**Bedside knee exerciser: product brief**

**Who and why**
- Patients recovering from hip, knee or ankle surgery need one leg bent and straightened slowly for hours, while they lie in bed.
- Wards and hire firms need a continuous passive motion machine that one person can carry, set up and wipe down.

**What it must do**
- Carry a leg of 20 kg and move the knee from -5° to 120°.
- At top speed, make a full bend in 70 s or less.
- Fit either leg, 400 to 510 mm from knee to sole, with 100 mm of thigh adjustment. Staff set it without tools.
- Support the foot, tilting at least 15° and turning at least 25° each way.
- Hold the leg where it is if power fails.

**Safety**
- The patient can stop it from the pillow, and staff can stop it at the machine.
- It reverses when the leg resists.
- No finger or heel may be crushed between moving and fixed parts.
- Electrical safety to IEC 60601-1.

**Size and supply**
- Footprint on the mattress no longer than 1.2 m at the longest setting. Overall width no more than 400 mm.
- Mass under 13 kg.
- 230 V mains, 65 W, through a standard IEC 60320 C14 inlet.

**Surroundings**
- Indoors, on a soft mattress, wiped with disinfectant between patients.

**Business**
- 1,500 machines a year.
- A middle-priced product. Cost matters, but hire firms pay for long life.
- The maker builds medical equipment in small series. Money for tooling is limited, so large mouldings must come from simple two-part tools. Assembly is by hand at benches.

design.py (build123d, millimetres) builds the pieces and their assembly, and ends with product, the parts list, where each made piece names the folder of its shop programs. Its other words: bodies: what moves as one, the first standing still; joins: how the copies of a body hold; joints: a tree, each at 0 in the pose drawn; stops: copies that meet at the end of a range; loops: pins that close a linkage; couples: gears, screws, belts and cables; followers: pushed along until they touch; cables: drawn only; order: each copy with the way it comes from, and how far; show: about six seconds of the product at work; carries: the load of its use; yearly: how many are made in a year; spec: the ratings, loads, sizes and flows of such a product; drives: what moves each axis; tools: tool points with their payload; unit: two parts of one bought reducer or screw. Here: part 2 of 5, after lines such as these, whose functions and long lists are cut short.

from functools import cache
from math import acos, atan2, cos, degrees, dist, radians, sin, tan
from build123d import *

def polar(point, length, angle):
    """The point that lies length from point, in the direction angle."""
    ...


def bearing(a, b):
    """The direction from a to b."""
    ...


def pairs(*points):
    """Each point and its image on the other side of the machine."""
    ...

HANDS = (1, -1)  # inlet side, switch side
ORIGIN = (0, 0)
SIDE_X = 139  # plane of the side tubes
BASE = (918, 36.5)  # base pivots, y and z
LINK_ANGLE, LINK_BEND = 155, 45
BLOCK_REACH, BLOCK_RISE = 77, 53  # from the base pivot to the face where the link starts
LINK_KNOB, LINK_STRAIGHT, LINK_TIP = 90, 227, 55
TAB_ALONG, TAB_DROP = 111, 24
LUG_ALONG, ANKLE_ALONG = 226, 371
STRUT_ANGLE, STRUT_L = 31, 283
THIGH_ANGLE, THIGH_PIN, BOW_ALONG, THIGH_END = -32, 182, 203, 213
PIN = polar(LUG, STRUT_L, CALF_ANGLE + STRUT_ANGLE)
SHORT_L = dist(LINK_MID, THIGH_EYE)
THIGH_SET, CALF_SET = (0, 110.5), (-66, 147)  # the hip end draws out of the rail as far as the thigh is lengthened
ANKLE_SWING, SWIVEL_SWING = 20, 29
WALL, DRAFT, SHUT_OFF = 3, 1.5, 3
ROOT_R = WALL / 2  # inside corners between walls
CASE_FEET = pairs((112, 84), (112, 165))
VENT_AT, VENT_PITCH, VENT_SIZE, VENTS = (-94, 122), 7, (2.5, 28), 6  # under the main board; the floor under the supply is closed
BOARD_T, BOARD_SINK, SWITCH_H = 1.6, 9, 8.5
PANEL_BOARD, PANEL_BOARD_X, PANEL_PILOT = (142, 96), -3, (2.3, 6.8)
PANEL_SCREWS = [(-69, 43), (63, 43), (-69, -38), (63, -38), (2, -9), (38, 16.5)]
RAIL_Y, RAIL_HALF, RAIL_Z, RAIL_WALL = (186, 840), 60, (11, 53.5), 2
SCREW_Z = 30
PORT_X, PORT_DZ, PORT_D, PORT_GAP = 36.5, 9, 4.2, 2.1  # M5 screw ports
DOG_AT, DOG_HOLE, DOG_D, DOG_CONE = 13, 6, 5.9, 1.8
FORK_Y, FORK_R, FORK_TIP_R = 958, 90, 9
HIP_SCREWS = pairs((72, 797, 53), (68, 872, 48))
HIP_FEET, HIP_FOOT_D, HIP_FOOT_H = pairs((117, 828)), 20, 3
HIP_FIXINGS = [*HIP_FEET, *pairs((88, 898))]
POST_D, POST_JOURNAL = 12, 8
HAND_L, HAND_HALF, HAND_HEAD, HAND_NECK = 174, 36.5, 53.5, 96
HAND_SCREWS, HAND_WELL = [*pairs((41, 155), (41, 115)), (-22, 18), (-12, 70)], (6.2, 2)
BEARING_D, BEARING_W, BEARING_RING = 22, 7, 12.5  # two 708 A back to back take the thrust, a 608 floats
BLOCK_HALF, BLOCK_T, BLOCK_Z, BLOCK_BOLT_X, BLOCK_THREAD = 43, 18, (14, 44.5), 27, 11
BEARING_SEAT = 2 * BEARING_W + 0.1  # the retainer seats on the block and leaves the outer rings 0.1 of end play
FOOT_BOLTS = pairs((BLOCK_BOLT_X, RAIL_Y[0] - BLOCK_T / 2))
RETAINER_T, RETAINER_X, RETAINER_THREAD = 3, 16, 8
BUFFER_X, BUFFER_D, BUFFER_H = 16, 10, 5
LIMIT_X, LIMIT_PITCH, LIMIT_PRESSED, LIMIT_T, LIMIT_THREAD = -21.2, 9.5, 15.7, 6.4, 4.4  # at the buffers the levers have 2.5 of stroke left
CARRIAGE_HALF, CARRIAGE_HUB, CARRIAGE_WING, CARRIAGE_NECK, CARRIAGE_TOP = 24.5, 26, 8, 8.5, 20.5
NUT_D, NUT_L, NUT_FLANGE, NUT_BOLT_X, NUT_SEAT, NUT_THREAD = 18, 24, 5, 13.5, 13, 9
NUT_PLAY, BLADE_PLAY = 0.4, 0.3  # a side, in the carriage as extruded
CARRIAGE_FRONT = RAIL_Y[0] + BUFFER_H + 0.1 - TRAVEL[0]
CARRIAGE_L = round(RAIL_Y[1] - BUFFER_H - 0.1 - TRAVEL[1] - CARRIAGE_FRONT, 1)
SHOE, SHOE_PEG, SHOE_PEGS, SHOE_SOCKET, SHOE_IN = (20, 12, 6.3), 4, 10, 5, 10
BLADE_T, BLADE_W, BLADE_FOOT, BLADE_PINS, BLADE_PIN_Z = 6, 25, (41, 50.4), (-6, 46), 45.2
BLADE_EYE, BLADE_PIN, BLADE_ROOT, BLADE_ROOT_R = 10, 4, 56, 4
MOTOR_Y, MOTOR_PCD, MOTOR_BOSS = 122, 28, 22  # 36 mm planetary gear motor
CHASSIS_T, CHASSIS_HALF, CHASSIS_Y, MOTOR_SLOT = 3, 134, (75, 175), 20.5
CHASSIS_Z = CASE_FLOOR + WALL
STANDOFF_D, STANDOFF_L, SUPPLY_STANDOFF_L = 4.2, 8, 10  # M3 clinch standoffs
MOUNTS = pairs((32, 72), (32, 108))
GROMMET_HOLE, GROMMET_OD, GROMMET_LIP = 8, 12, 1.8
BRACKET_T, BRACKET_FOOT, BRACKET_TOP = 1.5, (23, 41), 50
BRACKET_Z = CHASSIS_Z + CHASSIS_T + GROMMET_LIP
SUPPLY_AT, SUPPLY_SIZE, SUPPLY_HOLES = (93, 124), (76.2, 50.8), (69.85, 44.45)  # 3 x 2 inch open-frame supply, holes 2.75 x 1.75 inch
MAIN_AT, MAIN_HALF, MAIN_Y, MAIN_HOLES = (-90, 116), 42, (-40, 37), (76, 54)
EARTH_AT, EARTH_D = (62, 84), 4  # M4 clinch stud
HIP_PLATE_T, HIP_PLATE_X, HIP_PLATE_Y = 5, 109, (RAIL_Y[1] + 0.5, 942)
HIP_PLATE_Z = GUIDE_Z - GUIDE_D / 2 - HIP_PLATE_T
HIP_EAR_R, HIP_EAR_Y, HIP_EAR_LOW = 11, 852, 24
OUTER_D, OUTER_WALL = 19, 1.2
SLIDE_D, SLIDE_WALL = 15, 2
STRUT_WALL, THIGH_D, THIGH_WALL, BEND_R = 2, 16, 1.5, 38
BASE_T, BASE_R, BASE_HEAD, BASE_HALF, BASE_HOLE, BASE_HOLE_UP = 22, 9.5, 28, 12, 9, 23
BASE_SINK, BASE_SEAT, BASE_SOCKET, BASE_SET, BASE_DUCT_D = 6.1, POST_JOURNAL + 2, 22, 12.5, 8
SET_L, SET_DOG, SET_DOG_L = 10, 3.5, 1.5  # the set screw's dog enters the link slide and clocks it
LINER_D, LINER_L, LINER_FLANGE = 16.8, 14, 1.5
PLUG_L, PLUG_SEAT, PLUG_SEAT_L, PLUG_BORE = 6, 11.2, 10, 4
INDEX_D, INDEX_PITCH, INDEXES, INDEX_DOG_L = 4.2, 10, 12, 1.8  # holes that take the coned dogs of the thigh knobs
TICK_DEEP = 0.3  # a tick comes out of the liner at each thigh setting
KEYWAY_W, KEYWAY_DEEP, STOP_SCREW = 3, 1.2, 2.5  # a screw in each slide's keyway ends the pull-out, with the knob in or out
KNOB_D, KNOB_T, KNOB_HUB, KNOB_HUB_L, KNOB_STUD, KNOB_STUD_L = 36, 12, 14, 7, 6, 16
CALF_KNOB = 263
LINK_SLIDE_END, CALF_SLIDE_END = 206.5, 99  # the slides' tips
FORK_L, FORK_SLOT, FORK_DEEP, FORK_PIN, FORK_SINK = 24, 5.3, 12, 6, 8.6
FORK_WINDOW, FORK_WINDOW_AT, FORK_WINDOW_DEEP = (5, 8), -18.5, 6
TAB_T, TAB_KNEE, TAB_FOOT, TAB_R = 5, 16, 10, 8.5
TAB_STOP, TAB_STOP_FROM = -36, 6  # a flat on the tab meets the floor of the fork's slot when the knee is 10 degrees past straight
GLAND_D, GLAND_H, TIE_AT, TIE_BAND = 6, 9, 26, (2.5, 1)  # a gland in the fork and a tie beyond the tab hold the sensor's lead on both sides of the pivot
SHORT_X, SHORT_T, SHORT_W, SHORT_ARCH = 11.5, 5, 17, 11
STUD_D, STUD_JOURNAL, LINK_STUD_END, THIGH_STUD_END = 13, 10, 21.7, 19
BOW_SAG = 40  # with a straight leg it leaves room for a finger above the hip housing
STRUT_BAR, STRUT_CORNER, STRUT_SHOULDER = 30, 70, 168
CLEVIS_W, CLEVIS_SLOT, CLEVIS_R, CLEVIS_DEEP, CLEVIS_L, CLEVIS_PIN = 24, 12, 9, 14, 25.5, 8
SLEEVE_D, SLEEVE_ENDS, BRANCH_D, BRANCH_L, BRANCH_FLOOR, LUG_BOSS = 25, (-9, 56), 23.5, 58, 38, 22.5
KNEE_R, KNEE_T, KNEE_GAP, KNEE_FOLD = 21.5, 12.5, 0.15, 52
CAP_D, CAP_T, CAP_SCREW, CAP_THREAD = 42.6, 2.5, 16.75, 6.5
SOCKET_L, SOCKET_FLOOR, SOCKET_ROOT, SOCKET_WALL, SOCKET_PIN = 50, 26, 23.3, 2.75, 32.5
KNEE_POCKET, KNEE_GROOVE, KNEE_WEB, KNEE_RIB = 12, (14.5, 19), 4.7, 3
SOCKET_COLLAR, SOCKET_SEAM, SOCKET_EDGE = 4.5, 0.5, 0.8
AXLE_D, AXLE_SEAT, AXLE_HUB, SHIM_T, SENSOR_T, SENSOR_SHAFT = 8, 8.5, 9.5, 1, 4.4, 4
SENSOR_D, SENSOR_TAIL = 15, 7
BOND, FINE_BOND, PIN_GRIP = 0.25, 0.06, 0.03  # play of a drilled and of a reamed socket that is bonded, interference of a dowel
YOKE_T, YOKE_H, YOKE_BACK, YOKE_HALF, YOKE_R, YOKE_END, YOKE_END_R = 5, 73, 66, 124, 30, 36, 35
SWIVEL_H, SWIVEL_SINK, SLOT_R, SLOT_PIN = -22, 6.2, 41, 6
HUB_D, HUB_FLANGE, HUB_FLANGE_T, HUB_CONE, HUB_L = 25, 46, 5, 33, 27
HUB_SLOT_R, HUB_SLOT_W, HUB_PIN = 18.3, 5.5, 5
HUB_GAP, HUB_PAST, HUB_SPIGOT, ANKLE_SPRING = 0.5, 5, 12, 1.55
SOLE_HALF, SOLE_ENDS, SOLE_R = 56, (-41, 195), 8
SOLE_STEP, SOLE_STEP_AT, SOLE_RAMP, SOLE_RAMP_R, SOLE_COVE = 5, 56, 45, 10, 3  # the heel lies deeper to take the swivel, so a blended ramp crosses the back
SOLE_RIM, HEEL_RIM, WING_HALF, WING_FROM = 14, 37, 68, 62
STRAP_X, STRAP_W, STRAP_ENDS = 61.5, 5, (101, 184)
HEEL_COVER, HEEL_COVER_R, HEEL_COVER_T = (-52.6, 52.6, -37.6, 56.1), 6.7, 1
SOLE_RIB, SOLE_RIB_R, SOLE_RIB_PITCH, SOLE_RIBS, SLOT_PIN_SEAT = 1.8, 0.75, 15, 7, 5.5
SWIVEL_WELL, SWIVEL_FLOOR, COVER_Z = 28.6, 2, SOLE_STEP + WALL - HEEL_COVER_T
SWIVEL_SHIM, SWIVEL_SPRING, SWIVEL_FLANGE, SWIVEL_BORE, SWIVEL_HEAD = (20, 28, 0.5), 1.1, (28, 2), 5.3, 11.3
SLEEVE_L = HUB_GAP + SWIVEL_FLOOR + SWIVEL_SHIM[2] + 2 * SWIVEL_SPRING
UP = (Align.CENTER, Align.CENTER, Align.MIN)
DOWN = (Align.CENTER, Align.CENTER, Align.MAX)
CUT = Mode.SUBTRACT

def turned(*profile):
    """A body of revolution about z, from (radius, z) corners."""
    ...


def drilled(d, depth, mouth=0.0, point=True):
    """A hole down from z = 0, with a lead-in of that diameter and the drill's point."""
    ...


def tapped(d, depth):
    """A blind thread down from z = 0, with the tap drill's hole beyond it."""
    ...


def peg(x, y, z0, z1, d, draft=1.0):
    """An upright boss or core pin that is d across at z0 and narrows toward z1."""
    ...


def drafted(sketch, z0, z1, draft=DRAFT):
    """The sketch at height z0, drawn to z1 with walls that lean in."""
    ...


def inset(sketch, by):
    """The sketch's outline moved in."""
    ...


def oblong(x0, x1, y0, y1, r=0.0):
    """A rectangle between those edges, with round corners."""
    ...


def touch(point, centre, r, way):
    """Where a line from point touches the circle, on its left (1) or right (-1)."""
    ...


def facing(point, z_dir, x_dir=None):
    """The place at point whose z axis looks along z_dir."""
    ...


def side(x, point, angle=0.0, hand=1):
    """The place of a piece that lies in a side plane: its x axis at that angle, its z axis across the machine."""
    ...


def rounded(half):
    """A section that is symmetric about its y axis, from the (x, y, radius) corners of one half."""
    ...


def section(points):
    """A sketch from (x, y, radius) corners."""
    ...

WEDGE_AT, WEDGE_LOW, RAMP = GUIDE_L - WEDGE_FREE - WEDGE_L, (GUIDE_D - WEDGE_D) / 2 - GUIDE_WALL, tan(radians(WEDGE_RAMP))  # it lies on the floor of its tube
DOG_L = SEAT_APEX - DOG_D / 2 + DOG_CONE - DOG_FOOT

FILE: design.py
def dog_profile():
    r = DOG_D / 2
    return [(0, -r), (r, -r), (r, DOG_L - DOG_CONE), (r - DOG_CONE, DOG_L), (0, DOG_L)]


def make_dog():
    """z runs up from the middle of its slanted foot, which stands on the wedge and keeps it from turning; x toward the hip."""
    with BuildPart() as dog:
        add(turned(*dog_profile()))
        split(bisect_by=Plane(ORIGIN, z_dir=(-RAMP, 0, 1)), keep=Keep.TOP)
    return dog.part


def carriage_section():
    with BuildSketch() as profile:
        Circle(CARRIAGE_HUB / 2)
        RectangleRounded(2 * CARRIAGE_HALF, CARRIAGE_WING, 0.5)
        add(oblong(-CARRIAGE_NECK, CARRIAGE_NECK, 0, CARRIAGE_TOP, 0.5))
        fillet(profile.vertices().filter_by(lambda v: abs(dist((v.X, v.Y), ORIGIN) - CARRIAGE_HUB / 2) < 0.01 and abs(v.X) > 1), 1.5)
        Circle(NUT_D / 2 + NUT_PLAY, mode=CUT)
        add(oblong(-BLADE_T / 2 - BLADE_PLAY, BLADE_T / 2 + BLADE_PLAY, BLADE_FOOT[0] - SCREW_Z, CARRIAGE_TOP + 1), mode=CUT)
    return profile.sketch


SHOES = (NUT_FLANGE + SHOE_IN, CARRIAGE_L - SHOE_IN)
CARRIAGE_PINS = [CARRIAGE_L - (PIN[0] + y - CARRIAGE_FRONT) for y in BLADE_PINS]


def make_carriage():
    """z runs from the nut's end toward the nose."""
    with BuildPart() as carriage:
        extrude(carriage_section(), amount=CARRIAGE_L)
        extrude(oblong(-CARRIAGE_HALF, CARRIAGE_HALF, -CARRIAGE_HUB, NUT_SEAT), amount=NUT_FLANGE, mode=CUT)
        with Locations(*[facing((x, 0, NUT_FLANGE), (0, 0, -1)) for x in (NUT_BOLT_X, -NUT_BOLT_X)]):
            add(tapped(4, NUT_THREAD), mode=CUT)
        with Locations(*[facing((hand * CARRIAGE_HALF, 0, z + step * SHOE_PEGS / 2), (hand, 0, 0)) for hand in HANDS for z in SHOES for step in (-1, 1)]):
            add(drilled(SHOE_PEG, SHOE_SOCKET, SHOE_PEG + 0.6), mode=CUT)
        with Locations(*[facing((CARRIAGE_NECK, BLADE_PIN_Z - SCREW_Z, z), (1, 0, 0)) for z in CARRIAGE_PINS]):
            add(drilled(BLADE_PIN, 2 * CARRIAGE_NECK + 1, BLADE_PIN + 0.6), mode=CUT)
    return carriage.part


def make_shoe():
    """A hollow slipper; its pegs stand along z."""
    length, width, height = SHOE
    with BuildPart() as shoe:
        add(drafted(oblong(-length / 2, length / 2, -width / 2, width / 2, 3), 0, -height, 0.5))
        chamfer(shoe.faces().sort_by(Axis.Z)[0].edges(), 0.6)
        add(drafted(oblong(2 - length / 2, length / 2 - 2, 2 - width / 2, width / 2 - 2, 1), -height, -2.2, 1), mode=CUT)
        with GridLocations(SHOE_PEGS, 0, 2, 1):
            add(turned((0, 0), (SHOE_PEG / 2 + 0.04, 0), (SHOE_PEG / 2 + 0.04, 3), (SHOE_PEG / 2 - 0.3, 3.6), (0, 3.6)))
    return shoe.part


def blade_outline():
    """Its tail deepens toward the root, inside the rail's slot."""
    half, (low, high), tail = BLADE_W / 2, [z - PIN[1] for z in BLADE_FOOT], BLADE_PINS[1] + 7
    return section([(-half, low, 1), (tail, low, 1), (tail, high, 1), (half, BLADE_ROOT - PIN[1], BLADE_ROOT_R), (half, half - 1, half - 1.5), (-half, half - 1, half - 1.5)])


def make_blade():
    with BuildPart() as blade:
        extrude(blade_outline(), amount=BLADE_T)
        with Locations((0, 0, BLADE_T)):
            add(drilled(BLADE_EYE, BLADE_T + 1, BLADE_EYE + 0.6), mode=CUT)
        with Locations(*[(y, BLADE_PIN_Z - PIN[1]) for y in BLADE_PINS]):
            Cylinder(BLADE_PIN / 2, BLADE_T, align=UP, mode=CUT)
    return blade.part


LIMIT_Y = BUFFER_H + 0.1 - LIMIT_PRESSED
LIMIT_HOLES = [(LIMIT_X + step * LIMIT_PITCH / 2, LIMIT_Y) for step in (-1, 1)]


def make_block():
    """A bearing block: y = 0 is the face against the rail, z = 0 the screw's axis."""
    low, high = (z - SCREW_Z for z in BLOCK_Z)
    with BuildPart() as block:
        extrude(oblong(-BLOCK_HALF, BLOCK_HALF, -BLOCK_T, 0).moved(Pos(0, 0, low)), amount=high - low)
        with Locations(facing((0, -BLOCK_T, 0), (0, -1, 0), (1, 0, 0))):
            add(drilled(BEARING_D, BEARING_SEAT, BEARING_D + 0.8, False), mode=CUT)
            add(drilled(BEARING_D - 4, BLOCK_T), mode=CUT)
            with GridLocations(2 * PORT_X, 2 * PORT_DZ, 2, 2):
                add(drilled(5.5, BLOCK_T), mode=CUT)
            with GridLocations(2 * RETAINER_X, 0, 2, 1):
                add(tapped(3, RETAINER_THREAD), mode=CUT)
        with Locations(*[facing(at, (0, 0, -1)) for at in pairs((BLOCK_BOLT_X, -BLOCK_T / 2, low))]):
            add(tapped(5, BLOCK_THREAD), mode=CUT)
        with Locations(*[(*at, high) for at in LIMIT_HOLES]):
            add(tapped(2, LIMIT_THREAD), mode=CUT)
    return block.part


def make_retainer():
    with BuildPart() as plate:
        with BuildSketch():
            RectangleRounded(2 * RETAINER_X + 12, BEARING_D + 7, 6)
            Circle(BEARING_D / 2 - 2, mode=CUT)
            with GridLocations(2 * RETAINER_X, 0, 2, 1):
                Circle(1.7, mode=CUT)
        extrude(amount=RETAINER_T)
    return plate.part


def grid(at, size):
    return [(at[0] + i * size[0] / 2, at[1] + k * size[1] / 2) for i in (-1, 1) for k in (-1, 1)]


STANDOFFS, SUPPLY_STANDOFFS = [*MOUNTS, *grid(MAIN_AT, MAIN_HOLES)], grid(SUPPLY_AT, SUPPLY_HOLES)
CLINCH_HOLES, FOOT_THREAD = {STANDOFF_D: STANDOFFS + SUPPLY_STANDOFFS, EARTH_D: [EARTH_AT]}, 3


def chassis_blank():
    (front, back), neck, tongue = CHASSIS_Y, BLOCK_HALF + 3, MOUNTS[0][1] - 10
    with BuildSketch() as plate:
        add(rounded([(MOTOR_SLOT, MOTOR_Y + 5, 3), (MOTOR_SLOT, tongue, 3), (neck - 4, tongue, 3), (neck - 4, front, 3), (CHASSIS_HALF, front, 8), (CHASSIS_HALF, back, 12), (neck, back, 3), (neck, RAIL_Y[0] - 0.5, 3)]))
        with Locations(VENT_AT):
            RectangleRounded(VENTS * VENT_PITCH + 6, VENT_SIZE[1] + 6, 6, mode=CUT)
    return plate.sketch


def make_chassis():
    with BuildPart() as chassis:
        extrude(chassis_blank(), amount=CHASSIS_T)
        for d, spots in {**CLINCH_HOLES, FOOT_THREAD: CASE_FEET, 5.5: FOOT_BOLTS}.items():
            with Locations(*spots):
                Cylinder(d / 2, CHASSIS_T, align=UP, mode=CUT)
    return chassis.part


def elbow(radius, t):
    """The section of a right-angle bend: it leaves the origin along x and ends along y."""
    with BuildSketch() as bend:
        with Locations((0, radius + t)):
            Circle(radius + t)
            Circle(radius, mode=CUT)
        add(oblong(0, radius + t, 0, radius + t), mode=Mode.INTERSECT)
    return bend.sketch


def bracket_face():
    """The motor plate, about the motor's axis."""
    (inner, outer), root, top = BRACKET_FOOT, BRACKET_Z + 2 * BRACKET_T - SCREW_Z, BRACKET_TOP - SCREW_Z
    with BuildSketch() as plate:
        add(rounded([(inner - 4, CHASSIS_Z + 2 - SCREW_Z, 3), (inner - 4, root + 5, 1.5), (inner, root + 5, 1.5), (inner, root, 0), (outer, root, 0), (outer, -2, 6), (inner - 8, top, 6)]))
        Circle(MOTOR_BOSS / 2 + 0.1, mode=CUT)
        with PolarLocations(MOTOR_PCD / 2, 4, 45):
            Circle(1.65, mode=CUT)
    return plate.sketch


def bracket_feet():
    """Both feet, in the machine's plan."""
    (inner, outer), root, toe = BRACKET_FOOT, MOTOR_Y - BRACKET_T, MOUNTS[0][1] - 9
    with BuildSketch() as feet:
        add([section([(hand * inner, root, 0), (hand * inner, toe, 4), (hand * outer, toe, 4), (hand * outer, root, 0)][::hand]) for hand in HANDS])
        with Locations(*MOUNTS):
            Circle(GROMMET_HOLE / 2, mode=CUT)
    return feet.sketch


def make_bracket():
    with BuildPart() as bracket:
        extrude(bracket_feet().moved(Pos(0, 0, BRACKET_Z)), amount=BRACKET_T, dir=(0, 0, 1))
        for x in (BRACKET_FOOT[0], -BRACKET_FOOT[1]):
            extrude(elbow(BRACKET_T, BRACKET_T).moved(side(x, (MOTOR_Y - BRACKET_T, BRACKET_Z))), amount=BRACKET_FOOT[1] - BRACKET_FOOT[0], dir=(1, 0, 0))
        extrude(bracket_face().moved(facing((0, MOTOR_Y, SCREW_Z), (0, -1, 0), (1, 0, 0))), amount=BRACKET_T, dir=(0, 1, 0))
    return bracket.part


HIP_BEND_X, HIP_BEND_Z = HIP_PLATE_X - 2 * HIP_PLATE_T, HIP_PLATE_Z + 2 * HIP_PLATE_T
POST_SEAT, EAR_CABLE, CABLE_HOLE = 9, (BASE[0], 25), 4


def hip_plate_blank():
    """A bridge behind the rail, with a wing beside it over each front foot."""
    (front, back), (x, y), beside = HIP_PLATE_Y, HIP_FEET[0], RAIL_HALF + 2
    wing = [(beside, y - 12, 4), (x + 10, y - 12, 8), (x + 10, y + 12, 8), (HIP_BEND_X, y + 12, 3)]
    with BuildSketch() as plate:
        add(rounded([(beside, front, 2), *wing, (HIP_BEND_X, back, 0)]))
        with Locations((0, FORK_Y)):
            Circle(FORK_R + WALL + 2, mode=CUT)
        with Locations(*[at[:2] for at in HIP_SCREWS[2:]]):
            Circle(8, mode=CUT)
    return plate.sketch


def hip_ear():
    """The upright ear that carries a pivot post, in the side view."""
    toe, heel = (HIP_EAR_Y, HIP_EAR_LOW), (HIP_PLATE_Y[1], HIP_BEND_Z)
    with BuildSketch() as ear:
        with BuildLine():
            crown = ThreePointArc(touch(heel, BASE, HIP_EAR_R, -1), polar(BASE, HIP_EAR_R, 60), touch(toe, BASE, HIP_EAR_R, 1))
            Polyline(crown @ 1, toe, (HIP_EAR_Y, HIP_BEND_Z), heel, crown @ 0)
        make_face()
        with Locations(BASE):
            Circle(POST_SEAT / 2 + 0.1, mode=CUT)
    return ear.sketch


def make_hip_plate():
    with BuildPart() as plate:
        extrude(elbow(HIP_PLATE_T, HIP_PLATE_T).moved(facing((HIP_BEND_X, HIP_EAR_Y, HIP_PLATE_Z), (0, -1, 0), (1, 0, 0))), amount=HIP_PLATE_Y[1] - HIP_EAR_Y, dir=(0, 1, 0))
        extrude(hip_ear().moved(side(HIP_PLATE_X, ORIGIN)), amount=HIP_PLATE_T, dir=(-1, 0, 0))
        with Locations(side(HIP_PLATE_X, EAR_CABLE)):
            Cylinder(CABLE_HOLE / 2, HIP_PLATE_T, align=DOWN, mode=CUT)
        mirror(about=Plane.YZ)
        extrude(hip_plate_blank().moved(Pos(0, 0, HIP_PLATE_Z)), amount=HIP_PLATE_T, dir=(0, 0, 1))
        with Locations(*[(*at, HIP_PLATE_Z) for at in HIP_FIXINGS]):
            Cylinder(2, HIP_PLATE_T, align=UP, mode=CUT)
    return plate.part


POST_SHOULDER, POST_THREAD = SIDE_X - BASE_T / 2 + BASE_SINK - 1.1 - HIP_PLATE_X, (4, 9)
POST_L = 2 * (SIDE_X - HIP_PLATE_X) - POST_SHOULDER


def post_profile():
    r, seat, journal, tip = POST_D / 2, POST_SEAT / 2, POST_JOURNAL / 2 - 0.03, -HIP_PLATE_T - 1.5
    return [(0, tip), (seat - 0.5, tip), (seat, tip + 0.5), (seat, 0), (r, 0), (r, POST_SHOULDER), (journal, POST_SHOULDER), (journal, POST_L - 0.4), (journal - 0.4, POST_L), (0, POST_L)]


def make_post():
    """z = 0 is the shoulder against the ear; the base block turns on the journal, and the screw in its end only keeps it on."""
    with BuildPart() as post:
        add(turned(*post_profile()))
        with Locations((0, 0, POST_L)):
            add(tapped(*POST_THREAD), mode=CUT)
    return post.part


# ---------------------------------------------------------------- leg frame
# Pieces of a side lie in their xy plane; z runs across the machine.


def base_outline():
    """x runs down the rear link, from the pivot."""
    top, heel, chin, eye = (-BLOCK_REACH, BLOCK_RISE + BASE_HALF), (BASE_HEAD - BLOCK_REACH, BLOCK_RISE + BASE_HALF), (-BLOCK_REACH, BLOCK_RISE - BASE_HALF), (0, BASE_HOLE_UP)
    with BuildSketch() as shape:
        with BuildLine():
            foot = ThreePointArc(touch(chin, ORIGIN, BASE_R, -1), polar(ORIGIN, BASE_R, -60), (BASE_R, 0))
            back = ThreePointArc((BASE_R, BASE_HOLE_UP), polar(eye, BASE_R, 30), touch(heel, eye, BASE_R, 1))
            Line(foot @ 1, back @ 0)
            Polyline(back @ 1, heel, top, chin, foot @ 0)
        make_face()
    return shape.sketch


BASE_FLOOR = (BASE_SOCKET - BLOCK_REACH, BLOCK_RISE)
BASE_DUCT = bearing(BASE_FLOOR, (0, BASE_HOLE_UP))
BASE_SET_AT = (BASE_SET - BLOCK_REACH, BLOCK_RISE - 23.5)
BASE_MOUTH = polar((0, BASE_HOLE_UP), BASE_R + 4, BASE_DUCT)
BASE_DUCT_L = dist(BASE_MOUTH, BASE_FLOOR) + 2


def make_base_block():
    with BuildPart() as block:
        extrude(base_outline(), amount=BASE_T / 2, both=True)
        for hand in HANDS:
            with Locations(facing((0, 0, hand * BASE_T / 2), (0, 0, hand))):
                add(drilled(POST_D + 0.6, BASE_SINK, POST_D + 1.2, False), mode=CUT)
        Cylinder(BASE_SEAT / 2, BASE_T, mode=CUT)
        with Locations((0, BASE_HOLE_UP)):
            Cylinder(BASE_HOLE / 2, BASE_T, mode=CUT)
        with Locations(facing((-BLOCK_REACH, BLOCK_RISE, 0), (-1, 0, 0))):
            add(drilled(SLIDE_D + BOND, BASE_SOCKET, SLIDE_D + 1, False), mode=CUT)
        with Locations(facing((*BASE_MOUTH, 0), (*polar(ORIGIN, 1, BASE_DUCT), 0))):  # way for the sensor cable
            add(drilled(BASE_DUCT_D, BASE_DUCT_L), mode=CUT)
        with Locations(facing((*BASE_SET_AT, 0), (0, -1, 0))):
            add(drilled(6, 5.5, point=False), mode=CUT)
            Cylinder(2.5, 20, align=DOWN, mode=CUT)
    return block.part


def tube(d, wall, start, end):
    """A straight tube along x."""
    with BuildPart() as pipe:
        with BuildSketch(Plane.YZ.offset(start)):
            Circle(d / 2)
            Circle(d / 2 - wall, mode=CUT)
        extrude(amount=end - start)
    return pipe.part


def bent_tube(d, wall, path):
    with BuildPart() as pipe:
        with BuildSketch(Plane(path @ 0, x_dir=(0, 0, 1), z_dir=path % 0)):
            Circle(d / 2)
            Circle(d / 2 - wall, mode=CUT)
        sweep(path=path)
    return pipe.part


def reamed(x, way, d, depth):
    """A tube's mouth at x, which looks along way, reamed to size."""
    return drilled(d, depth, point=False).moved(facing((x, 0, 0), (way, 0, 0)))


def keyway(knob, span):
    """The centres of a keyway's ends, from the slide's tip; as drawn the stop screw stands at knob."""
    return knob - span[1] + (KEYWAY_W - STOP_SCREW) / 2, knob - span[0] + 1


def slide_tube(length, way):
    """x runs from the tip, z outward; the keyway lies on the inner side."""
    with BuildPart() as slide:
        add(tube(SLIDE_D, SLIDE_WALL, 0, length))
        add(reamed(0, -1, PLUG_SEAT, PLUG_SEAT_L + 2), mode=CUT)
        with BuildSketch(Plane.XY.offset(-SLIDE_D / 2)):
            with Locations((sum(way) / 2, 0)):
                SlotCenterToCenter(way[1] - way[0], KEYWAY_W)
        extrude(amount=KEYWAY_DEEP, mode=CUT)
    return slide.part


LINK_SLIDE_L, CALF_SLIDE_L = LINK_SLIDE_END + BASE_SOCKET, ANKLE_ALONG + HUB_PAST - CALF_SLIDE_END
LINK_KEYWAY, CALF_KEYWAY = keyway(LINK_SLIDE_END - LINK_KNOB, THIGH_SET), keyway(CALF_KNOB - CALF_SLIDE_END, CALF_SET)
INDEX_HOLES = [LINK_SLIDE_END - LINK_KNOB - n * INDEX_PITCH for n in range(INDEXES)]
TICKS = [LINK_SLIDE_END - n * INDEX_PITCH for n in range(1, LINK_KNOB // INDEX_PITCH)]  # the first index holes mark the last settings
SET_HOLE = (LINK_SLIDE_END + BASE_SET, SET_DOG + 0.1)


def make_link_slide():
    with BuildPart() as slide:
        add(slide_tube(LINK_SLIDE_L, LINK_KEYWAY))
        with Locations(*[(x, 0) for x in INDEX_HOLES]):
            Cylinder(INDEX_D / 2, SLIDE_D, align=UP, mode=CUT)
        with Locations((SET_HOLE[0], 0)):
            Cylinder(SET_HOLE[1] / 2, 2 * SLIDE_D, rotation=(90, 0, 0), mode=CUT)
        with BuildSketch(Plane.XZ):
            with Locations(*[(x, SLIDE_D / 2) for x in TICKS]):
                RegularPolygon(TICK_DEEP, 4)
        extrude(amount=SLIDE_D, both=True, mode=CUT)
    return slide.part


def make_calf_slide():
    return slide_tube(CALF_SLIDE_L, CALF_KEYWAY)


LINK_PATH = [(LINER_FLANGE, 0), (LINK_STRAIGHT, 0), polar((LINK_STRAIGHT, 0), LINK_TIP - FORK_L, -LINK_BEND)]


def rear_link(hand):
    with BuildLine() as path:
        FilletPolyline(*LINK_PATH, radius=BEND_R)
    with BuildPart() as link:
        add(bent_tube(OUTER_D, OUTER_WALL, path.wire()))
        add(reamed(LINER_FLANGE, -1, LINER_D, LINER_L + 2), mode=CUT)
        with Locations(facing((LINK_KNOB, 0, hand * OUTER_D / 2), (0, 0, hand))):
            add(drilled(KNOB_STUD + 0.6, 4), mode=CUT)
        with Locations(facing((LINK_KNOB, 0, 0), (0, 0, -hand))):
            Cylinder(STOP_SCREW / 2, OUTER_D, align=UP, mode=CUT)
    return link.part


def make_right_link():
    return rear_link(1)


def make_left_link():
    return rear_link(-1)


FORK_END, FORK_WAY, FORK_WAY_L, FORK_OUTLET = -FORK_L - 6, 10, 13, -19.5


def fork_profile():
    """Up to the dome."""
    r, spigot = OUTER_D / 2, OUTER_D / 2 - OUTER_WALL - 0.1
    return [(0, FORK_END), (spigot - 0.5, FORK_END), (spigot, FORK_END + 0.5), (spigot, -FORK_L), (r, -FORK_L), (r, 0)]


def make_link_fork():
    """The domed end of a rear link; z runs up the link from the pivot, x along the pin."""
    with BuildPart() as fork:
        with BuildSketch(Plane.XZ):
            with BuildLine():
                CenterArc(ORIGIN, OUTER_D / 2, 0, 90)
                Polyline((0, OUTER_D / 2), *fork_profile())
            make_face()
        revolve(axis=Axis.Z)
        with Locations((0, 0, -FORK_DEEP)):
            Box(FORK_SLOT, 2 * OUTER_D, 2 * OUTER_D, align=UP, mode=CUT)
        with Locations(facing((0, 0, FORK_END), (0, 0, -1))):  # way for the sensor's lead, which leaves below the sweep of the tab
            add(drilled(FORK_WAY, FORK_WAY_L), mode=CUT)
        with Locations(facing((0, 0, FORK_OUTLET), (0, 1, 0))):
            Cylinder(GLAND_D / 2, OUTER_D, align=UP, mode=CUT)
        with BuildSketch(Plane.XZ.offset(OUTER_D / 2)):
            with Locations((0, FORK_WINDOW_AT)):
                RectangleRounded(*FORK_WINDOW, 1.5)
        extrude(amount=-FORK_WINDOW_DEEP, mode=CUT)
        with Locations(*[facing((hand * OUTER_D / 2, 0, 0), (hand, 0, 0)) for hand in HANDS]):
            add(drilled(FORK_PIN - PIN_GRIP, OUTER_D / 2, FORK_SINK, False), mode=CUT)
    return fork.part


STUD_SADDLE, STUD_GROOVE = 1.8, (9.6, SHORT_X + SHORT_T + 0.1, 1.1)  # for a DIN 471 ring: diameter, start and width


def groove(r, d, start, width):
    """The four corners of a groove in a shaft of radius r."""
    return [(r, start), (d / 2, start), (d / 2, start + width), (r, start + width)]


def stud_profile(tube_d, end):
    r, foot, shoulder = STUD_JOURNAL / 2 - 0.02, tube_d / 2 - STUD_SADDLE, SHORT_X - 0.1
    return [(0, foot), (STUD_D / 2, foot), (STUD_D / 2, shoulder), (r, shoulder), *groove(r, *STUD_GROOVE), (r, end - 0.4), (r - 0.4, end), (0, end)]


def stud(tube_d, end):
    """A pivot for a short link, saddled to a tube that runs along x; a knob screws through it."""
    with BuildPart() as boss:
        add(turned(*stud_profile(tube_d, end)))
        Cylinder(KNOB_STUD / 2, end, align=UP, mode=CUT)
        Cylinder(tube_d / 2, 2 * STUD_D, rotation=(0, 90, 0), mode=CUT)
    return boss.part


def make_link_stud():
    return stud(OUTER_D, LINK_STUD_END)


def make_thigh_stud():
    return stud(THIGH_D, THIGH_STUD_END)


SHORT_EYE, TAB_EYE = STUD_JOURNAL + 2, FORK_PIN + 2  # seats of wrapped bushes


def short_outline():
    with BuildSketch() as shape:
        SlotArc(Edge.make_three_point_arc(ORIGIN, (SHORT_L / 2, SHORT_ARCH), (SHORT_L, 0)), SHORT_W)
    return shape.sketch


def make_short_link():
    with BuildPart() as link:
        extrude(short_outline(), amount=SHORT_T, dir=(0, 0, 1))
        with Locations(ORIGIN, (SHORT_L, 0)):
            Cylinder(SHORT_EYE / 2, SHORT_T, align=UP, mode=CUT)
    return link.part


def liner_profile():
    r, bore = (LINER_D - FINE_BOND) / 2, SLIDE_D / 2 + 0.1
    return [(bore, -LINER_L), (r - 0.3, -LINER_L), (r, 0.6 - LINER_L), (r, 0), (OUTER_D / 2, 0), (OUTER_D / 2, LINER_FLANGE), (bore + 0.4, LINER_FLANGE), (bore, LINER_FLANGE - 0.4)]


def make_liner():
    """z = 0 is the tube's mouth."""
    with BuildPart() as liner:
        add(turned(*liner_profile()))
    return liner.part


def plug_profile():
    seat, r, bore = (PLUG_SEAT - FINE_BOND) / 2, OUTER_D / 2 - OUTER_WALL - 0.15, PLUG_BORE / 2
    return [(bore, -PLUG_SEAT_L), (seat - 0.5, -PLUG_SEAT_L), (seat, 0.5 - PLUG_SEAT_L), (seat, 0), (r, 0), (r, PLUG_L - 1), (r - 1, PLUG_L), (bore, PLUG_L)]


def make_guide_plug():
    """z = 0 is the slide's tip."""
    with BuildPart() as plug:
        add(turned(*plug_profile()))
    return plug.part


def pin_hole(x, d):
    """A spring pin's hole in the +y wall of a tube or socket along x."""
    return Solid.make_cylinder(1.5, d / 2 + 1, Plane((x, 0, 0), z_dir=(0, 1, 0)))


CALF_END = LUG_ALONG + SLEEVE_ENDS[1]


def make_calf_tube():
    """x runs from the knee toward the foot, y downward."""
    with BuildPart() as calf:
        add(tube(OUTER_D, OUTER_WALL, SOCKET_FLOOR, CALF_END))
        add([reamed(CALF_END, 1, LINER_D, LINER_L + 2), pin_hole(SOCKET_PIN, OUTER_D)], mode=CUT)
        with Locations((CALF_KNOB, 0, 0)):
            Cylinder(KNOB_STUD / 2 + 0.3, 2 * OUTER_D, mode=CUT)
    return calf.part


def make_thigh_tube():
    with BuildPart() as thigh:
        add(tube(THIGH_D, THIGH_WALL, SOCKET_FLOOR, THIGH_END))
        add(pin_hole(SOCKET_PIN, THIGH_D), mode=CUT)
    return thigh.part


def tab_outline():
    """About the pivot: x toward the knee, y up to the calf tube."""
    top = TAB_DROP - OUTER_D / 2
    nose, toe = polar(polar(ORIGIN, FORK_DEEP, TAB_STOP), TAB_STOP_FROM, TAB_STOP + 90), (-TAB_FOOT, top)
    heel = (TAB_KNEE, nose[1] + (TAB_KNEE - nose[0]) * tan(radians(TAB_STOP + 90)))
    with BuildSketch() as shape:
        with BuildLine():
            eye = ThreePointArc(touch(toe, ORIGIN, TAB_R, -1), polar(ORIGIN, TAB_R, -120), touch(nose, ORIGIN, TAB_R, 1))
            Polyline(eye @ 1, nose, heel, (TAB_KNEE, top), toe, eye @ 0)
        make_face()
    return shape.sketch


def make_tab():
    with BuildPart() as tab:
        extrude(tab_outline(), amount=TAB_T)
        Cylinder(TAB_EYE / 2, TAB_T, align=UP, mode=CUT)
    return tab.part


BOW_R = (SIDE_X**2 + BOW_SAG**2) / (2 * BOW_SAG)
BOW_HALF = degrees(atan2(SIDE_X, BOW_R - BOW_SAG) - 3.5 / BOW_R)


def make_bow():
    """It hangs toward -y between the thigh tubes, which run along z."""
    centre = (0, BOW_R - BOW_SAG)
    with BuildPart() as bow:
        add(bent_tube(SLIDE_D, SLIDE_WALL, Wire([Edge.make_three_point_arc(*[polar(centre, BOW_R, -90 + way * BOW_HALF) for way in (-1, 0, 1)])])))
        with Locations(*pairs((SIDE_X, 0))):
            Cylinder(THIGH_D / 2, 2 * SLIDE_D, mode=CUT)
    return bow.part


STRUT_TOP, STRUT_PIN = STRUT_L - BRANCH_FLOOR, 50
STRUT_PATH = [(-SIDE_X, STRUT_TOP), (-SIDE_X, STRUT_SHOULDER), (-STRUT_CORNER, STRUT_BAR), (STRUT_CORNER, STRUT_BAR), (SIDE_X, STRUT_SHOULDER), (SIDE_X, STRUT_TOP)]


def make_strut():
    """y runs from the carriage pin up to the lugs."""
    with BuildLine() as path:
        FilletPolyline(*STRUT_PATH, radius=BEND_R)
    with BuildPart() as strut:
        add(bent_tube(OUTER_D, STRUT_WALL, path.wire()))
        with Locations(*pairs((SIDE_X, STRUT_L - STRUT_PIN))):
            Cylinder(1.5, OUTER_D, align=DOWN, mode=CUT)
    return strut.part


def clevis_outline():
    with BuildSketch() as shape:
        Circle(CLEVIS_R)
        add(oblong(0, CLEVIS_L, -CLEVIS_R, CLEVIS_R))
        with Locations((STRUT_BAR, 0)):
            Circle(OUTER_D / 2, mode=CUT)
    return shape.sketch

def make_clevis():
    with BuildPart() as clevis:
        extrude(clevis_outline(), amount=CLEVIS_W / 2, both=True)
        with Locations((CLEVIS_DEEP, 0, 0)):
            Box(3 * CLEVIS_R, 3 * CLEVIS_R, CLEVIS_SLOT, align=(Align.MAX, Align.CENTER, Align.CENTER), mode=CUT)
        with Locations((0, 0, CLEVIS_W / 2)):
            add(drilled(CLEVIS_PIN - PIN_GRIP, CLEVIS_W, CLEVIS_PIN + 0.8), mode=CUT)
    return clevis.part


CLEVIS_SPACE = (CLEVIS_SLOT - BLADE_T) / 2 - 0.1


def clevis_bush_profile():
    bore, r, tip = CLEVIS_PIN / 2 + 0.05, BLADE_EYE / 2 + 0.04, 0.1 - BLADE_T / 2
    return [(bore, tip), (r - 0.3, tip), (r, tip + 0.3), (r, 0), (r + 2, 0), (r + 2, CLEVIS_SPACE), (bore + 0.3, CLEVIS_SPACE), (bore, CLEVIS_SPACE - 0.3)]


def make_clevis_bush():
    """z = 0 is the blade's face."""
    with BuildPart() as bush:
        add(turned(*clevis_bush_profile()))
    return bush.part


def core(start, end, d, angle=0.0, draft=1.5):
    """A die's core pin in the xy plane: d across at start, narrowing toward end."""
    way = 1 if end > start else -1
    return Solid.make_cone(d / 2, d / 2 - abs(end - start) * tan(radians(draft)), abs(end - start), Plane((*polar(ORIGIN, start, angle), 0), z_dir=(*polar(ORIGIN, way, angle), 0)))


def rod(start, end, d, angle=0.0):
    """A round bar in the xy plane, on a line through the origin."""
    return Solid.make_cylinder(d / 2, end - start, Plane((*polar(ORIGIN, start, angle), 0), x_dir=(*polar(ORIGIN, 1, angle + 90), 0), z_dir=(*polar(ORIGIN, 1, angle), 0)))


def cast_rod(start, end, d):
    """A round bar along x whose ends are drafted from z = 0."""
    with BuildPart() as bar:
        add(rod(start, end, d))
        for x, way in ((start, -1), (end, 1)):
            for up in HANDS:
                split(bisect_by=Plane((x, 0, 0), z_dir=(way, 0, up * tan(radians(DRAFT)))), keep=Keep.BOTTOM)
    return bar.part


LUG_KNOB = CALF_KNOB - LUG_ALONG


def lug_body(hand):
    """The outside of a lug: x along the calf toward the foot, the strut's socket toward +y."""
    with BuildPart() as body:
        add([cast_rod(*SLEEVE_ENDS, SLEEVE_D), cast_rod(0, BRANCH_L, BRANCH_D).rotate(Axis.Z, STRUT_ANGLE)])
        add(peg(LUG_KNOB, 0, hand * 4, hand * LUG_BOSS, KNOB_HUB + 1, 2))
    return body.part


def lug_throat():
    """The cored way from the strut's socket into the sleeve."""
    return rod(8, BRANCH_FLOOR, 15, STRUT_ANGLE)


def lug(hand):
    with BuildPart() as body:
        add(lug_body(hand))
        add(lug_throat(), mode=CUT)
        with Locations(facing((SLEEVE_ENDS[0], 0, 0), (-1, 0, 0))):
            add(drilled(OUTER_D + BOND, SLEEVE_ENDS[1] - SLEEVE_ENDS[0], OUTER_D + 1), mode=CUT)
        with Locations(facing((*polar(ORIGIN, BRANCH_L, STRUT_ANGLE), 0), (*polar(ORIGIN, 1, STRUT_ANGLE), 0))):
            add(drilled(OUTER_D + BOND, BRANCH_L - BRANCH_FLOOR, OUTER_D + 1), mode=CUT)
        add(pin_hole(STRUT_PIN, BRANCH_D).rotate(Axis.Z, STRUT_ANGLE), mode=CUT)
        with Locations(facing((LUG_KNOB, 0, 0), (0, 0, hand))):
            Cylinder(KNOB_STUD / 2, LUG_BOSS, align=UP, mode=CUT)
            Cylinder(STOP_SCREW / 2, SLEEVE_D, align=DOWN, mode=CUT)
    return body.part


def make_right_lug():
    return lug(1)


def make_left_lug():
    return lug(-1)


def knee_body(tube_d):
    """Half a knee hinge as cast, without its socket's core: x along its tube, z out through its hollow face."""
    other = (OUTER_D + THIGH_D - tube_d) / 2 + SOCKET_WALL + 0.8
    with BuildPart() as hollow:
        add(turned((KNEE_GROOVE[0] + 0.5, KNEE_WEB), (KNEE_GROOVE[1] - 0.5, KNEE_WEB), (KNEE_GROOVE[1], KNEE_T), (KNEE_GROOVE[0], KNEE_T)))
        add([peg(x, 0, KNEE_WEB, KNEE_T, 7, 3.5) for x in (CAP_SCREW, -CAP_SCREW)], mode=CUT)
        add(drafted(oblong(-KNEE_RIB / 2, KNEE_RIB / 2, -KNEE_R, KNEE_R), KNEE_WEB, KNEE_T, 3.5), mode=CUT)
    with BuildPart() as half:
        add(rod(KNEE_GROOVE[1] - 3, SOCKET_L, tube_d + 2 * SOCKET_WALL))
        add(peg(0, 0, -KNEE_T - 1, KNEE_GAP, 2 * SOCKET_ROOT + 1.2, 2.5), mode=CUT)  # room for the other half, and for its socket when the knee is folded
        add([drafted(oblong(0, SOCKET_L, -other, other), -KNEE_T - 1, KNEE_GAP, 2.5).rotate(Axis.Z, way * KNEE_FOLD) for way in (-1, 1)], mode=CUT)
        add(peg(0, 0, KNEE_GAP, KNEE_T, 2 * KNEE_R + 0.3, 1.5))
        add([hollow.part, peg(0, 0, KNEE_T, KNEE_WEB, 2 * KNEE_POCKET, 3.5)], mode=CUT)
    return half.part


def knee_calf_body():
    """A seam sets off a collar at the mouth of its socket."""
    r = OUTER_D / 2 + SOCKET_WALL
    with BuildPart() as half:
        add(knee_body(OUTER_D))
        with BuildSketch():
            for x, deep in ((SOCKET_L - SOCKET_COLLAR, SOCKET_SEAM), (SOCKET_L, SOCKET_EDGE)):
                with Locations((x, r)):
                    RegularPolygon(deep, 4)
        revolve(axis=Axis.X, mode=CUT)
    return half.part


def knee_thigh_body():
    with BuildPart() as half:
        add([knee_body(THIGH_D), peg(0, 0, KNEE_WEB, AXLE_HUB, 15.5, 3.5)])
        Cylinder(8, 2 * (BUSH_FLANGE - KNEE_GAP), mode=CUT)  # for the bush's flange
    return half.part


def knee_half(body, tube_d, bore):
    with BuildPart() as half:
        add(body)
        with Locations(facing((SOCKET_L, 0, 0), (1, 0, 0))):
            add(drilled(tube_d + BOND, SOCKET_L - SOCKET_FLOOR, tube_d + 1, False), mode=CUT)
        Cylinder(bore / 2, 2 * KNEE_T, mode=CUT)
        with Locations(*pairs((CAP_SCREW, 0, KNEE_T))):
            add(tapped(2.5, CAP_THREAD), mode=CUT)
        add(pin_hole(SOCKET_PIN, tube_d + 2 * SOCKET_WALL).rotate(Axis.X, 180), mode=CUT)
    return half.part


KNEE_CABLE, KNEE_DUCT_L = -35, 11  # for the sensor cable
KNEE_DUCT = facing((*polar(ORIGIN, KNEE_R, KNEE_CABLE), 9.3), (*polar(ORIGIN, 1, KNEE_CABLE), 0))
BUSH_FLANGE = 1


def make_knee_calf():
    with BuildPart() as half:
        add(knee_half(knee_calf_body(), OUTER_D, AXLE_D + 2))
        with Locations(KNEE_DUCT * Pos(0, 0, 1)):
            add(drilled(CABLE_HOLE, KNEE_DUCT_L + 1), mode=CUT)
    return half.part


def make_knee_thigh():
    return knee_half(knee_thigh_body(), THIGH_D, AXLE_SEAT)


def make_knee_cap():
    with BuildPart() as cap:
        add(peg(0, 0, 0, CAP_T, CAP_D, 1.5))
        fillet(cap.edges().group_by(Axis.Z)[-1], 0.8)
        with BuildSketch():  # a collar that centres the sensor, with a gap that keys its tail
            Circle(SENSOR_D / 2 + 1.6)
            Circle(SENSOR_D / 2 + 0.1, mode=CUT)
            with PolarLocations(SENSOR_D / 2, 1, KNEE_CABLE):
                Rectangle(SENSOR_D, SENSOR_TAIL + 0.2, mode=CUT)
        extrude(amount=-CAP_T)
        with Locations(*pairs((CAP_SCREW, 0, CAP_T))):
            add(drilled(2.8, CAP_T, 5.7), mode=CUT)
    return cap.part


CLIP_Z = -KNEE_WEB - 1.05
AXLE_END = CLIP_Z - 2.1
AXLE_GROOVE, AXLE_FLAT = (7.6, CLIP_Z - 0.9, 0.9), SENSOR_SHAFT / 2 - 0.55  # for a DIN 471 ring, and the sensor's D bore


def axle_profile():
    seat, r, tail, tip, head = AXLE_SEAT / 2 + 0.02, AXLE_D / 2 - 0.02, SENSOR_SHAFT / 2 - 0.02, 0.5 - KNEE_T, AXLE_HUB + 1.5
    return [(0, tip), (tail - 0.3, tip), (tail, tip + 0.3), (tail, AXLE_END), (r - 0.3, AXLE_END), (r, AXLE_END + 0.3), *groove(r, *AXLE_GROOVE), (r, 1), (seat, 1.5), (seat, AXLE_HUB),
            (6, AXLE_HUB), (6, head - 0.3), (5.7, head), (0, head)]


def make_knee_axle():
    """Pressed through the thigh half, which lies toward +z; its flatted end turns the sensor."""
    with BuildPart() as axle:
        add(turned(*axle_profile()))
        with Locations((AXLE_FLAT + SENSOR_SHAFT / 2, 0, AXLE_END)):
            Box(SENSOR_SHAFT, SENSOR_SHAFT, KNEE_T, align=DOWN, mode=CUT)
    return axle.part


# ---------------------------------------------------------------- foot unit

HUB_X = YOKE_HALF + HUB_GAP
HUB_TIP = -HUB_GAP - YOKE_T - ANKLE_SPRING
HUB_SLOT = [polar(ORIGIN, HUB_SLOT_R, 180 + way * (ANKLE_SWING - 0.7)) for way in (-1, 0, 1)]


def hub_profile():
    r, spigot, rim = HUB_D / 2, HUB_SPIGOT / 2 - 0.03, HUB_FLANGE / 2
    return [(0, HUB_TIP), (spigot - 0.4, HUB_TIP), (spigot, HUB_TIP + 0.4), (spigot, 0), (rim, 0), (rim, HUB_FLANGE_T - 1), (rim - 1, HUB_FLANGE_T),
            (HUB_CONE / 2, HUB_FLANGE_T), (r, HUB_FLANGE_T + 3), (r, HUB_L - 1), (r - 1, HUB_L), (0, HUB_L)]


def hub_slot():
    """A pin in the yoke runs in it, and ends the ankle's swing."""
    with BuildSketch() as slot:
        SlotArc(Edge.make_three_point_arc(*HUB_SLOT), HUB_SLOT_W)
    return slot.sketch


def make_hub():
    """z runs outward from the flange's inner face, x toward the knee."""
    with BuildPart() as hub:
        add(turned(*hub_profile()))
        with Locations(facing((HUB_FLANGE / 2, 0, SIDE_X - HUB_X), (1, 0, 0))):
            add(drilled(SLIDE_D + BOND, HUB_FLANGE / 2 + HUB_PAST), mode=CUT)
        with Locations((0, 0, HUB_TIP)):
            Cylinder(3, SIDE_X - HUB_X - HUB_TIP, align=UP, mode=CUT)
        extrude(hub_slot(), amount=HUB_L, dir=(0, 0, 1), mode=CUT)
    return hub.part


def yoke_back():
    """The flat back between the bends: x across, y up."""
    with BuildSketch() as band:
        Rectangle(2 * (YOKE_HALF - YOKE_T - YOKE_R), YOKE_H)
        with Locations((0, SWIVEL_H)):
            SlotArc(Edge.make_three_point_arc(*[polar(ORIGIN, SLOT_R, 90 + way * (SWIVEL_SWING - 0.3)) for way in (-1, 0, 1)]), SLOT_PIN + 0.5, mode=CUT)
    return band.sketch


def yoke_arm():
    """One arm, about the ankle axis: x toward the knee."""
    root = YOKE_T + YOKE_R - YOKE_BACK
    with BuildSketch() as arm:
        add(section([(root, -YOKE_H / 2, 0), (YOKE_END, -YOKE_H / 2, YOKE_END_R), (YOKE_END, YOKE_H / 2, YOKE_END_R), (root, YOKE_H / 2, 0)]))
        Circle(HUB_SPIGOT / 2 + 0.1, mode=CUT)
    return arm.sketch


def make_yoke():
    """z runs from the back toward the knee."""
    with BuildPart() as yoke:
        extrude(elbow(YOKE_R, YOKE_T).moved(facing((YOKE_HALF - YOKE_T - YOKE_R, 0, -YOKE_BACK), (0, -1, 0), (1, 0, 0))), amount=YOKE_H / 2, both=True)
        extrude(yoke_arm().moved(facing((YOKE_HALF, 0, 0), (-1, 0, 0), (0, 0, 1))), amount=YOKE_T, dir=(-1, 0, 0))
        mirror(about=Plane.YZ)
        extrude(yoke_back().moved(Pos(0, 0, -YOKE_BACK)), amount=YOKE_T, dir=(0, 0, 1))
        with Locations((0, SWIVEL_H, -YOKE_BACK)):
            add(drilled(5, YOKE_T, SWIVEL_SINK), rotation=(180, 0, 0), mode=CUT)
        with Locations((0, 0, -HUB_SLOT_R)):
            Cylinder(HUB_PIN / 2, 2 * YOKE_HALF, rotation=(0, 90, 0), mode=CUT)
    return yoke.part


def sole_tray(depth):
    """The footplate's body, that far under its skin and open at the toe; a blended ramp leads from the heel's floor to the forefoot's."""
    half, lean, heel, toe, over = SOLE_HALF + 1, 2, SOLE_ENDS[0] - 1, SOLE_ENDS[1] + 60, HEEL_RIM + 2
    run, shift = SOLE_STEP / 2 / tan(radians(SOLE_RAMP)), depth * tan(radians(SOLE_RAMP / 2))
    ramp = [(SOLE_STEP_AT - run - shift, depth, SOLE_RAMP_R - depth), (SOLE_STEP_AT + run - shift, SOLE_STEP + depth, SOLE_COVE + depth)]
    floor = section([(heel, over, 0), (heel, depth, 0), *ramp, (toe, SOLE_STEP + depth, 0), (toe, over, 0)])
    with BuildPart() as body:
        add(drafted(inset(oblong(-half, half, heel, toe, SOLE_R + 3), depth), HEEL_RIM + 1, -1, lean))
        extrude(Plane.YZ.location * floor, amount=half + 1, both=True, mode=Mode.INTERSECT)
        fillet([e for e in body.edges() if e.center().Z < SOLE_STEP + depth + 1 and (abs(e.center().X) > 1 or not 0 < e.center().Y < SOLE_ENDS[1])], SOLE_R - depth)
    return body.part


def sole_rim():
    """All that lies above the footplate's rim, which rises round the heel."""
    with BuildPart() as air:
        with BuildSketch(Plane.YZ):
            Polygon((-100, HEEL_RIM), (WING_FROM - HEEL_RIM + SOLE_RIM, HEEL_RIM), (WING_FROM, SOLE_RIM), (300, SOLE_RIM), (300, 100), (-100, 100), align=None)
        extrude(amount=2 * WING_HALF, both=True)
    return air.part


def rooted(half, draft=1):
    """Half the section of a rib or boss on the heel's floor, as (x, z, radius) corners from its foot to its top."""
    foot = half + 2 * SOLE_RIB_R
    return [(foot, SWIVEL_FLOOR, 0), (foot, WALL, 0), (half, WALL, SOLE_RIB_R), (half - (COVER_Z - WALL) * tan(radians(draft)), COVER_Z, 0)]


def heel_ribs():
    """What carries the heel's cover: ribs along the foot, the wall of the well, and the boss for the pin."""
    with BuildPart() as ribs:
        with BuildSketch(Plane.XZ.offset(-SOLE_ENDS[0])):
            with GridLocations(SOLE_RIB_PITCH, 0, SOLE_RIBS, 1):
                add(rounded(rooted(SOLE_RIB / 2)))
        extrude(amount=SOLE_STEP_AT + SOLE_STEP - SOLE_ENDS[0], dir=(0, 1, 0))
        for y, d, draft in ((0, SWIVEL_WELL + 2 * SOLE_RIB + 0.4, 1), (SLOT_R, SLOT_PIN + 5.5, 2)):
            with BuildSketch(Plane.XZ.offset(-y)):
                add(section([(0, SWIVEL_FLOOR, 0), *rooted(d / 2, draft), (0, COVER_Z, 0)]))
            revolve(axis=Axis((0, y, 0), (0, 0, 1)))
        add(sole_tray(WALL / 2), mode=Mode.INTERSECT)
    return ribs.part


@cache
def make_footplate():
    """About its swivel: y up to the toe, z out of the sole."""
    with BuildPart() as plate:
        add(sole_tray(0))
        add(drafted(oblong(-WING_HALF, WING_HALF, WING_FROM, SOLE_ENDS[1] + 9, 2), SOLE_RIM, SOLE_RIM - WALL))
        split(bisect_by=Plane((0, SOLE_ENDS[1], SOLE_RIM), z_dir=(0, 1, -0.02)), keep=Keep.BOTTOM)
        fillet([e for e in plate.edges() if abs(e.center().Z - SOLE_RIM + WALL) < 0.01 and abs(abs(e.center().X) - SOLE_HALF) < 1 and e.center().Y > WING_FROM], ROOT_R)
        add([sole_tray(WALL), sole_rim()], mode=CUT)
        with BuildSketch(Plane.XY.offset(SOLE_RIM)):
            with Locations(*pairs((STRAP_X, sum(STRAP_ENDS) / 2))):
                RectangleRounded(STRAP_W, STRAP_ENDS[1] - STRAP_ENDS[0], 1)
        extrude(amount=-WALL, mode=CUT)
        add(heel_ribs())
        with Locations((0, SLOT_R)):
            Cylinder(SLOT_PIN / 2 - 0.03, SLOT_PIN_SEAT, align=UP, mode=CUT)
        add(peg(0, 0, COVER_Z, SWIVEL_FLOOR, SWIVEL_WELL), mode=CUT)
        Cylinder(HUB_SPIGOT / 2 + 0.15, SWIVEL_FLOOR, align=UP, mode=CUT)
    return plate.part


def sleeve_profile():
    bore, r, rim, top = SWIVEL_BORE / 2, HUB_SPIGOT / 2 - 0.03, SWIVEL_FLANGE[0] / 2, SLEEVE_L + SWIVEL_FLANGE[1]
    return [(bore, 0), (r - 0.3, 0), (r, 0.3), (r, SLEEVE_L), (rim, SLEEVE_L), (rim, top), (SWIVEL_HEAD / 2, top), (bore, top - SWIVEL_HEAD / 2 + bore)]


def make_swivel_sleeve():
    """The screw clamps it to the yoke at z = 0; the footplate turns on its shank, and its flange sets the springs."""
    with BuildPart() as sleeve:
        add(turned(*sleeve_profile()))
    return sleeve.part


def make_heel_cover():
    with BuildPart() as cover:
        extrude(oblong(*HEEL_COVER, HEEL_COVER_R), amount=HEEL_COVER_T)
    return cover.part


# ---------------------------------------------------------------- circuit boards

BOARD_Z, SUPPLY_Z = CHASSIS_Z + STANDOFF_L, CHASSIS_Z + SUPPLY_STANDOFF_L
MAIN_SCREWS = grid(ORIGIN, MAIN_HOLES)
MAIN_PLUGS = {  # series, ways, place and turn of each keyed socket; no two are alike, so that each lead fits only its own
    "supply": ("XH", 2, (36.5, 16), 90), "motor": ("XH", 3, (36.5, 5.25), 90), "panel": ("XH", 4, (36.5, -12), 90),
    "handset": ("PH", 4, (-25, 31.5), 0), "stop": ("XH", 5, (-9.5, 31.5), 0), "sensor": ("PH", 3, (4.5, 31.5), 0), "limits": ("XH", 6, (21.25, 31.5), 0),
    "rail edges": ("PH", 5, (26, -35), 0), "notch edge": ("PH", 2, (12.5, -35), 0),
}
PANEL_PLUG = (-68, 12)
JACK_Y = 3.6
JACK_PEGS = [(0, JACK_Y + 2.5), (0, JACK_Y + 9.5)]


def board(outline, holes, d):
    with BuildPart() as plate:
        with BuildSketch():
            add(outline)
            with Locations(*holes):
                Circle(d / 2, mode=CUT)
        extrude(amount=BOARD_T)
    return plate.part


def main_outline():
    return oblong(-MAIN_HALF, MAIN_HALF, *MAIN_Y, 2)


def panel_board_outline():
    return oblong(PANEL_BOARD_X - PANEL_BOARD[0] / 2, PANEL_BOARD_X + PANEL_BOARD[0] / 2, -PANEL_BOARD[1] / 2 + 3, PANEL_BOARD[1] / 2, 3)


def hand_board_outline():
    half, head = HAND_HALF - 5, HAND_HEAD - 6
    return rounded([(half - 12, JACK_Y + 1, 2), (half, JACK_Y + 6, 2), (half, HAND_NECK + 1, 2), (head, HAND_NECK + 9, 3), (head, HAND_L - 12, 4)])


def make_main_board():
    return board(main_outline(), MAIN_SCREWS, 3.2)


def make_panel_board():
    return board(panel_board_outline(), PANEL_SCREWS, 3.2)


def make_hand_board():
    with BuildPart() as plate:
        add(board(hand_board_outline(), HAND_SCREWS, 3.2))
        with Locations(*JACK_PEGS):
            Cylinder(0.75, BOARD_T, align=UP, mode=CUT)
    return plate.part


# ---------------------------------------------------------------- standard parts

HEADS = {  # diameter and height of the head, and its key
    "ISO7380": {3: (5.7, 1.65, 2), 4: (7.6, 2.2, 2.5), 5: (9.5, 2.75, 3), 6: (10.5, 3.3, 4)},
    "ISO10642": {2.5: (5.6, 1.55, 1.5), 3: (6.7, 1.86, 2), 4: (8.96, 2.48, 2.5), 5: (11.2, 3.1, 3)},
    "ISO7045": {2: (4, 1.6, 0), 2.5: (5, 2.1, 0), 3: (5.6, 2.4, 0)},
    "TAPPING": {2.9: (5.5, 2.4, 0), 3.5: (6.6, 2.9, 0)},
    "ISO4026": {4: (4, 0, 2)},
}


def make_screw(standard, d, length):
    head, high, key = HEADS[standard][d]
    r, rim = d / 2, head / 2
    tip = [(0.1 * d, -length), (r, 0.8 * d - length)] if standard == "TAPPING" else [(0.39 * d, -length), (r, 0.11 * d - length)]
    pan = [(r, 0), (rim, 0), (rim, 0.45 * high), (0.86 * rim, 0.78 * high), (0.62 * rim, high), (0, high)]
    profile = {
        "ISO7380": [(r, 0), (rim, 0), (rim, 0.15 * high), (0.9 * rim, 0.42 * high), (0.68 * rim, 0.77 * high), (0.43 * rim, high), (0, high)],
        "ISO10642": [(r, r - rim), (rim, 0), (0, 0)],
        "ISO4026": [(r, 0), (0, 0)],
    }.get(standard, pan)
    with BuildPart() as screw:
        add(turned((0, -length), *tip, *profile))
        with BuildSketch(Plane.XY.offset(profile[-1][1])):
            if key:
                RegularPolygon(key / 2, 6, major_radius=False)
            else:
                with PolarLocations(0, 2, angular_range=180):
                    Rectangle(0.52 * head, 0.13 * head)
        extrude(amount=-0.55 * (high or d), mode=CUT)
    return screw.part


def make_ring(bore, outside, height):
    """A washer, sleeve or bush that stands on z = 0."""
    return turned((bore / 2, 0), (outside / 2, 0), (outside / 2, height), (bore / 2, height))


def make_nut(d, flats, height):
    with BuildPart() as nut:
        extrude(hexagon(flats), amount=height)
        add(turned((d / 2, 0), (flats / 2, 0), (0.6 * flats, 0.05 * flats), (0.6 * flats, height - 0.05 * flats), (flats / 2, height), (d / 2, height)), mode=Mode.INTERSECT)
    return nut.part


def hexagon(flats):
    with BuildSketch() as shape:
        RegularPolygon(flats / 2, 6, major_radius=False)
    return shape.sketch


def make_dowel(d, length):
    c = d / 10
    return turned((0, 0), (d / 2 - c, 0), (d / 2, c), (d / 2, length - c), (d / 2 - c, length), (0, length))


def make_centred_dowel(d, length):
    """Ground between centres, which stay in its ends."""
    with BuildPart() as pin:
        add(make_dowel(d, length))
        with Locations(Pos(0, 0, length), Rot(180, 0, 0)):
            add(turned((0, 0), (1.7, 0), (0.8, -1.5), (0.8, -2.5), (0, -3)), mode=CUT)
    return pin.part


def make_stud_bolt(d, length):
    """A clinch stud, whose head sinks flush into the sheet."""
    return turned((0, 0), (d / 2, 0), (d / 2, length - 0.12 * d), (0.39 * d, length), (0, length))


def make_grooved_pin(d, length):
    """As driven: the ridges beside its three grooves have sunk into the wall of the hole."""
    with BuildPart() as pin:
        add(make_dowel(d, length))
        with BuildSketch(Plane.XY.offset(length)):
            with PolarLocations(d / 2, 3):
                Rectangle(d / 6, d / 6, rotation=45)
        extrude(amount=-length / 2, mode=CUT)
    return pin.part


def make_spring_pin(d, length):
    r, wall = d / 2, d / 5
    with BuildPart() as pin:
        add(turned((r - wall, 0), (r - wall / 2, 0), (r, -wall), (r, wall - length), (r - wall / 2, -length), (r - wall, -length)))
        with Locations((0, -r, 0)):
            Box(0.12 * d, d, length, align=DOWN, mode=CUT)
    return pin.part


def make_flanged_bush(bore, outside, length, flange):
    r, t = outside / 2, BUSH_FLANGE
    return turned((bore / 2, t - length), (r - 0.3, t - length), (r, t + 0.5 - length), (r, 0), (flange / 2, 0), (flange / 2, t), (bore / 2 + 0.3, t), (bore / 2, t - 0.3))
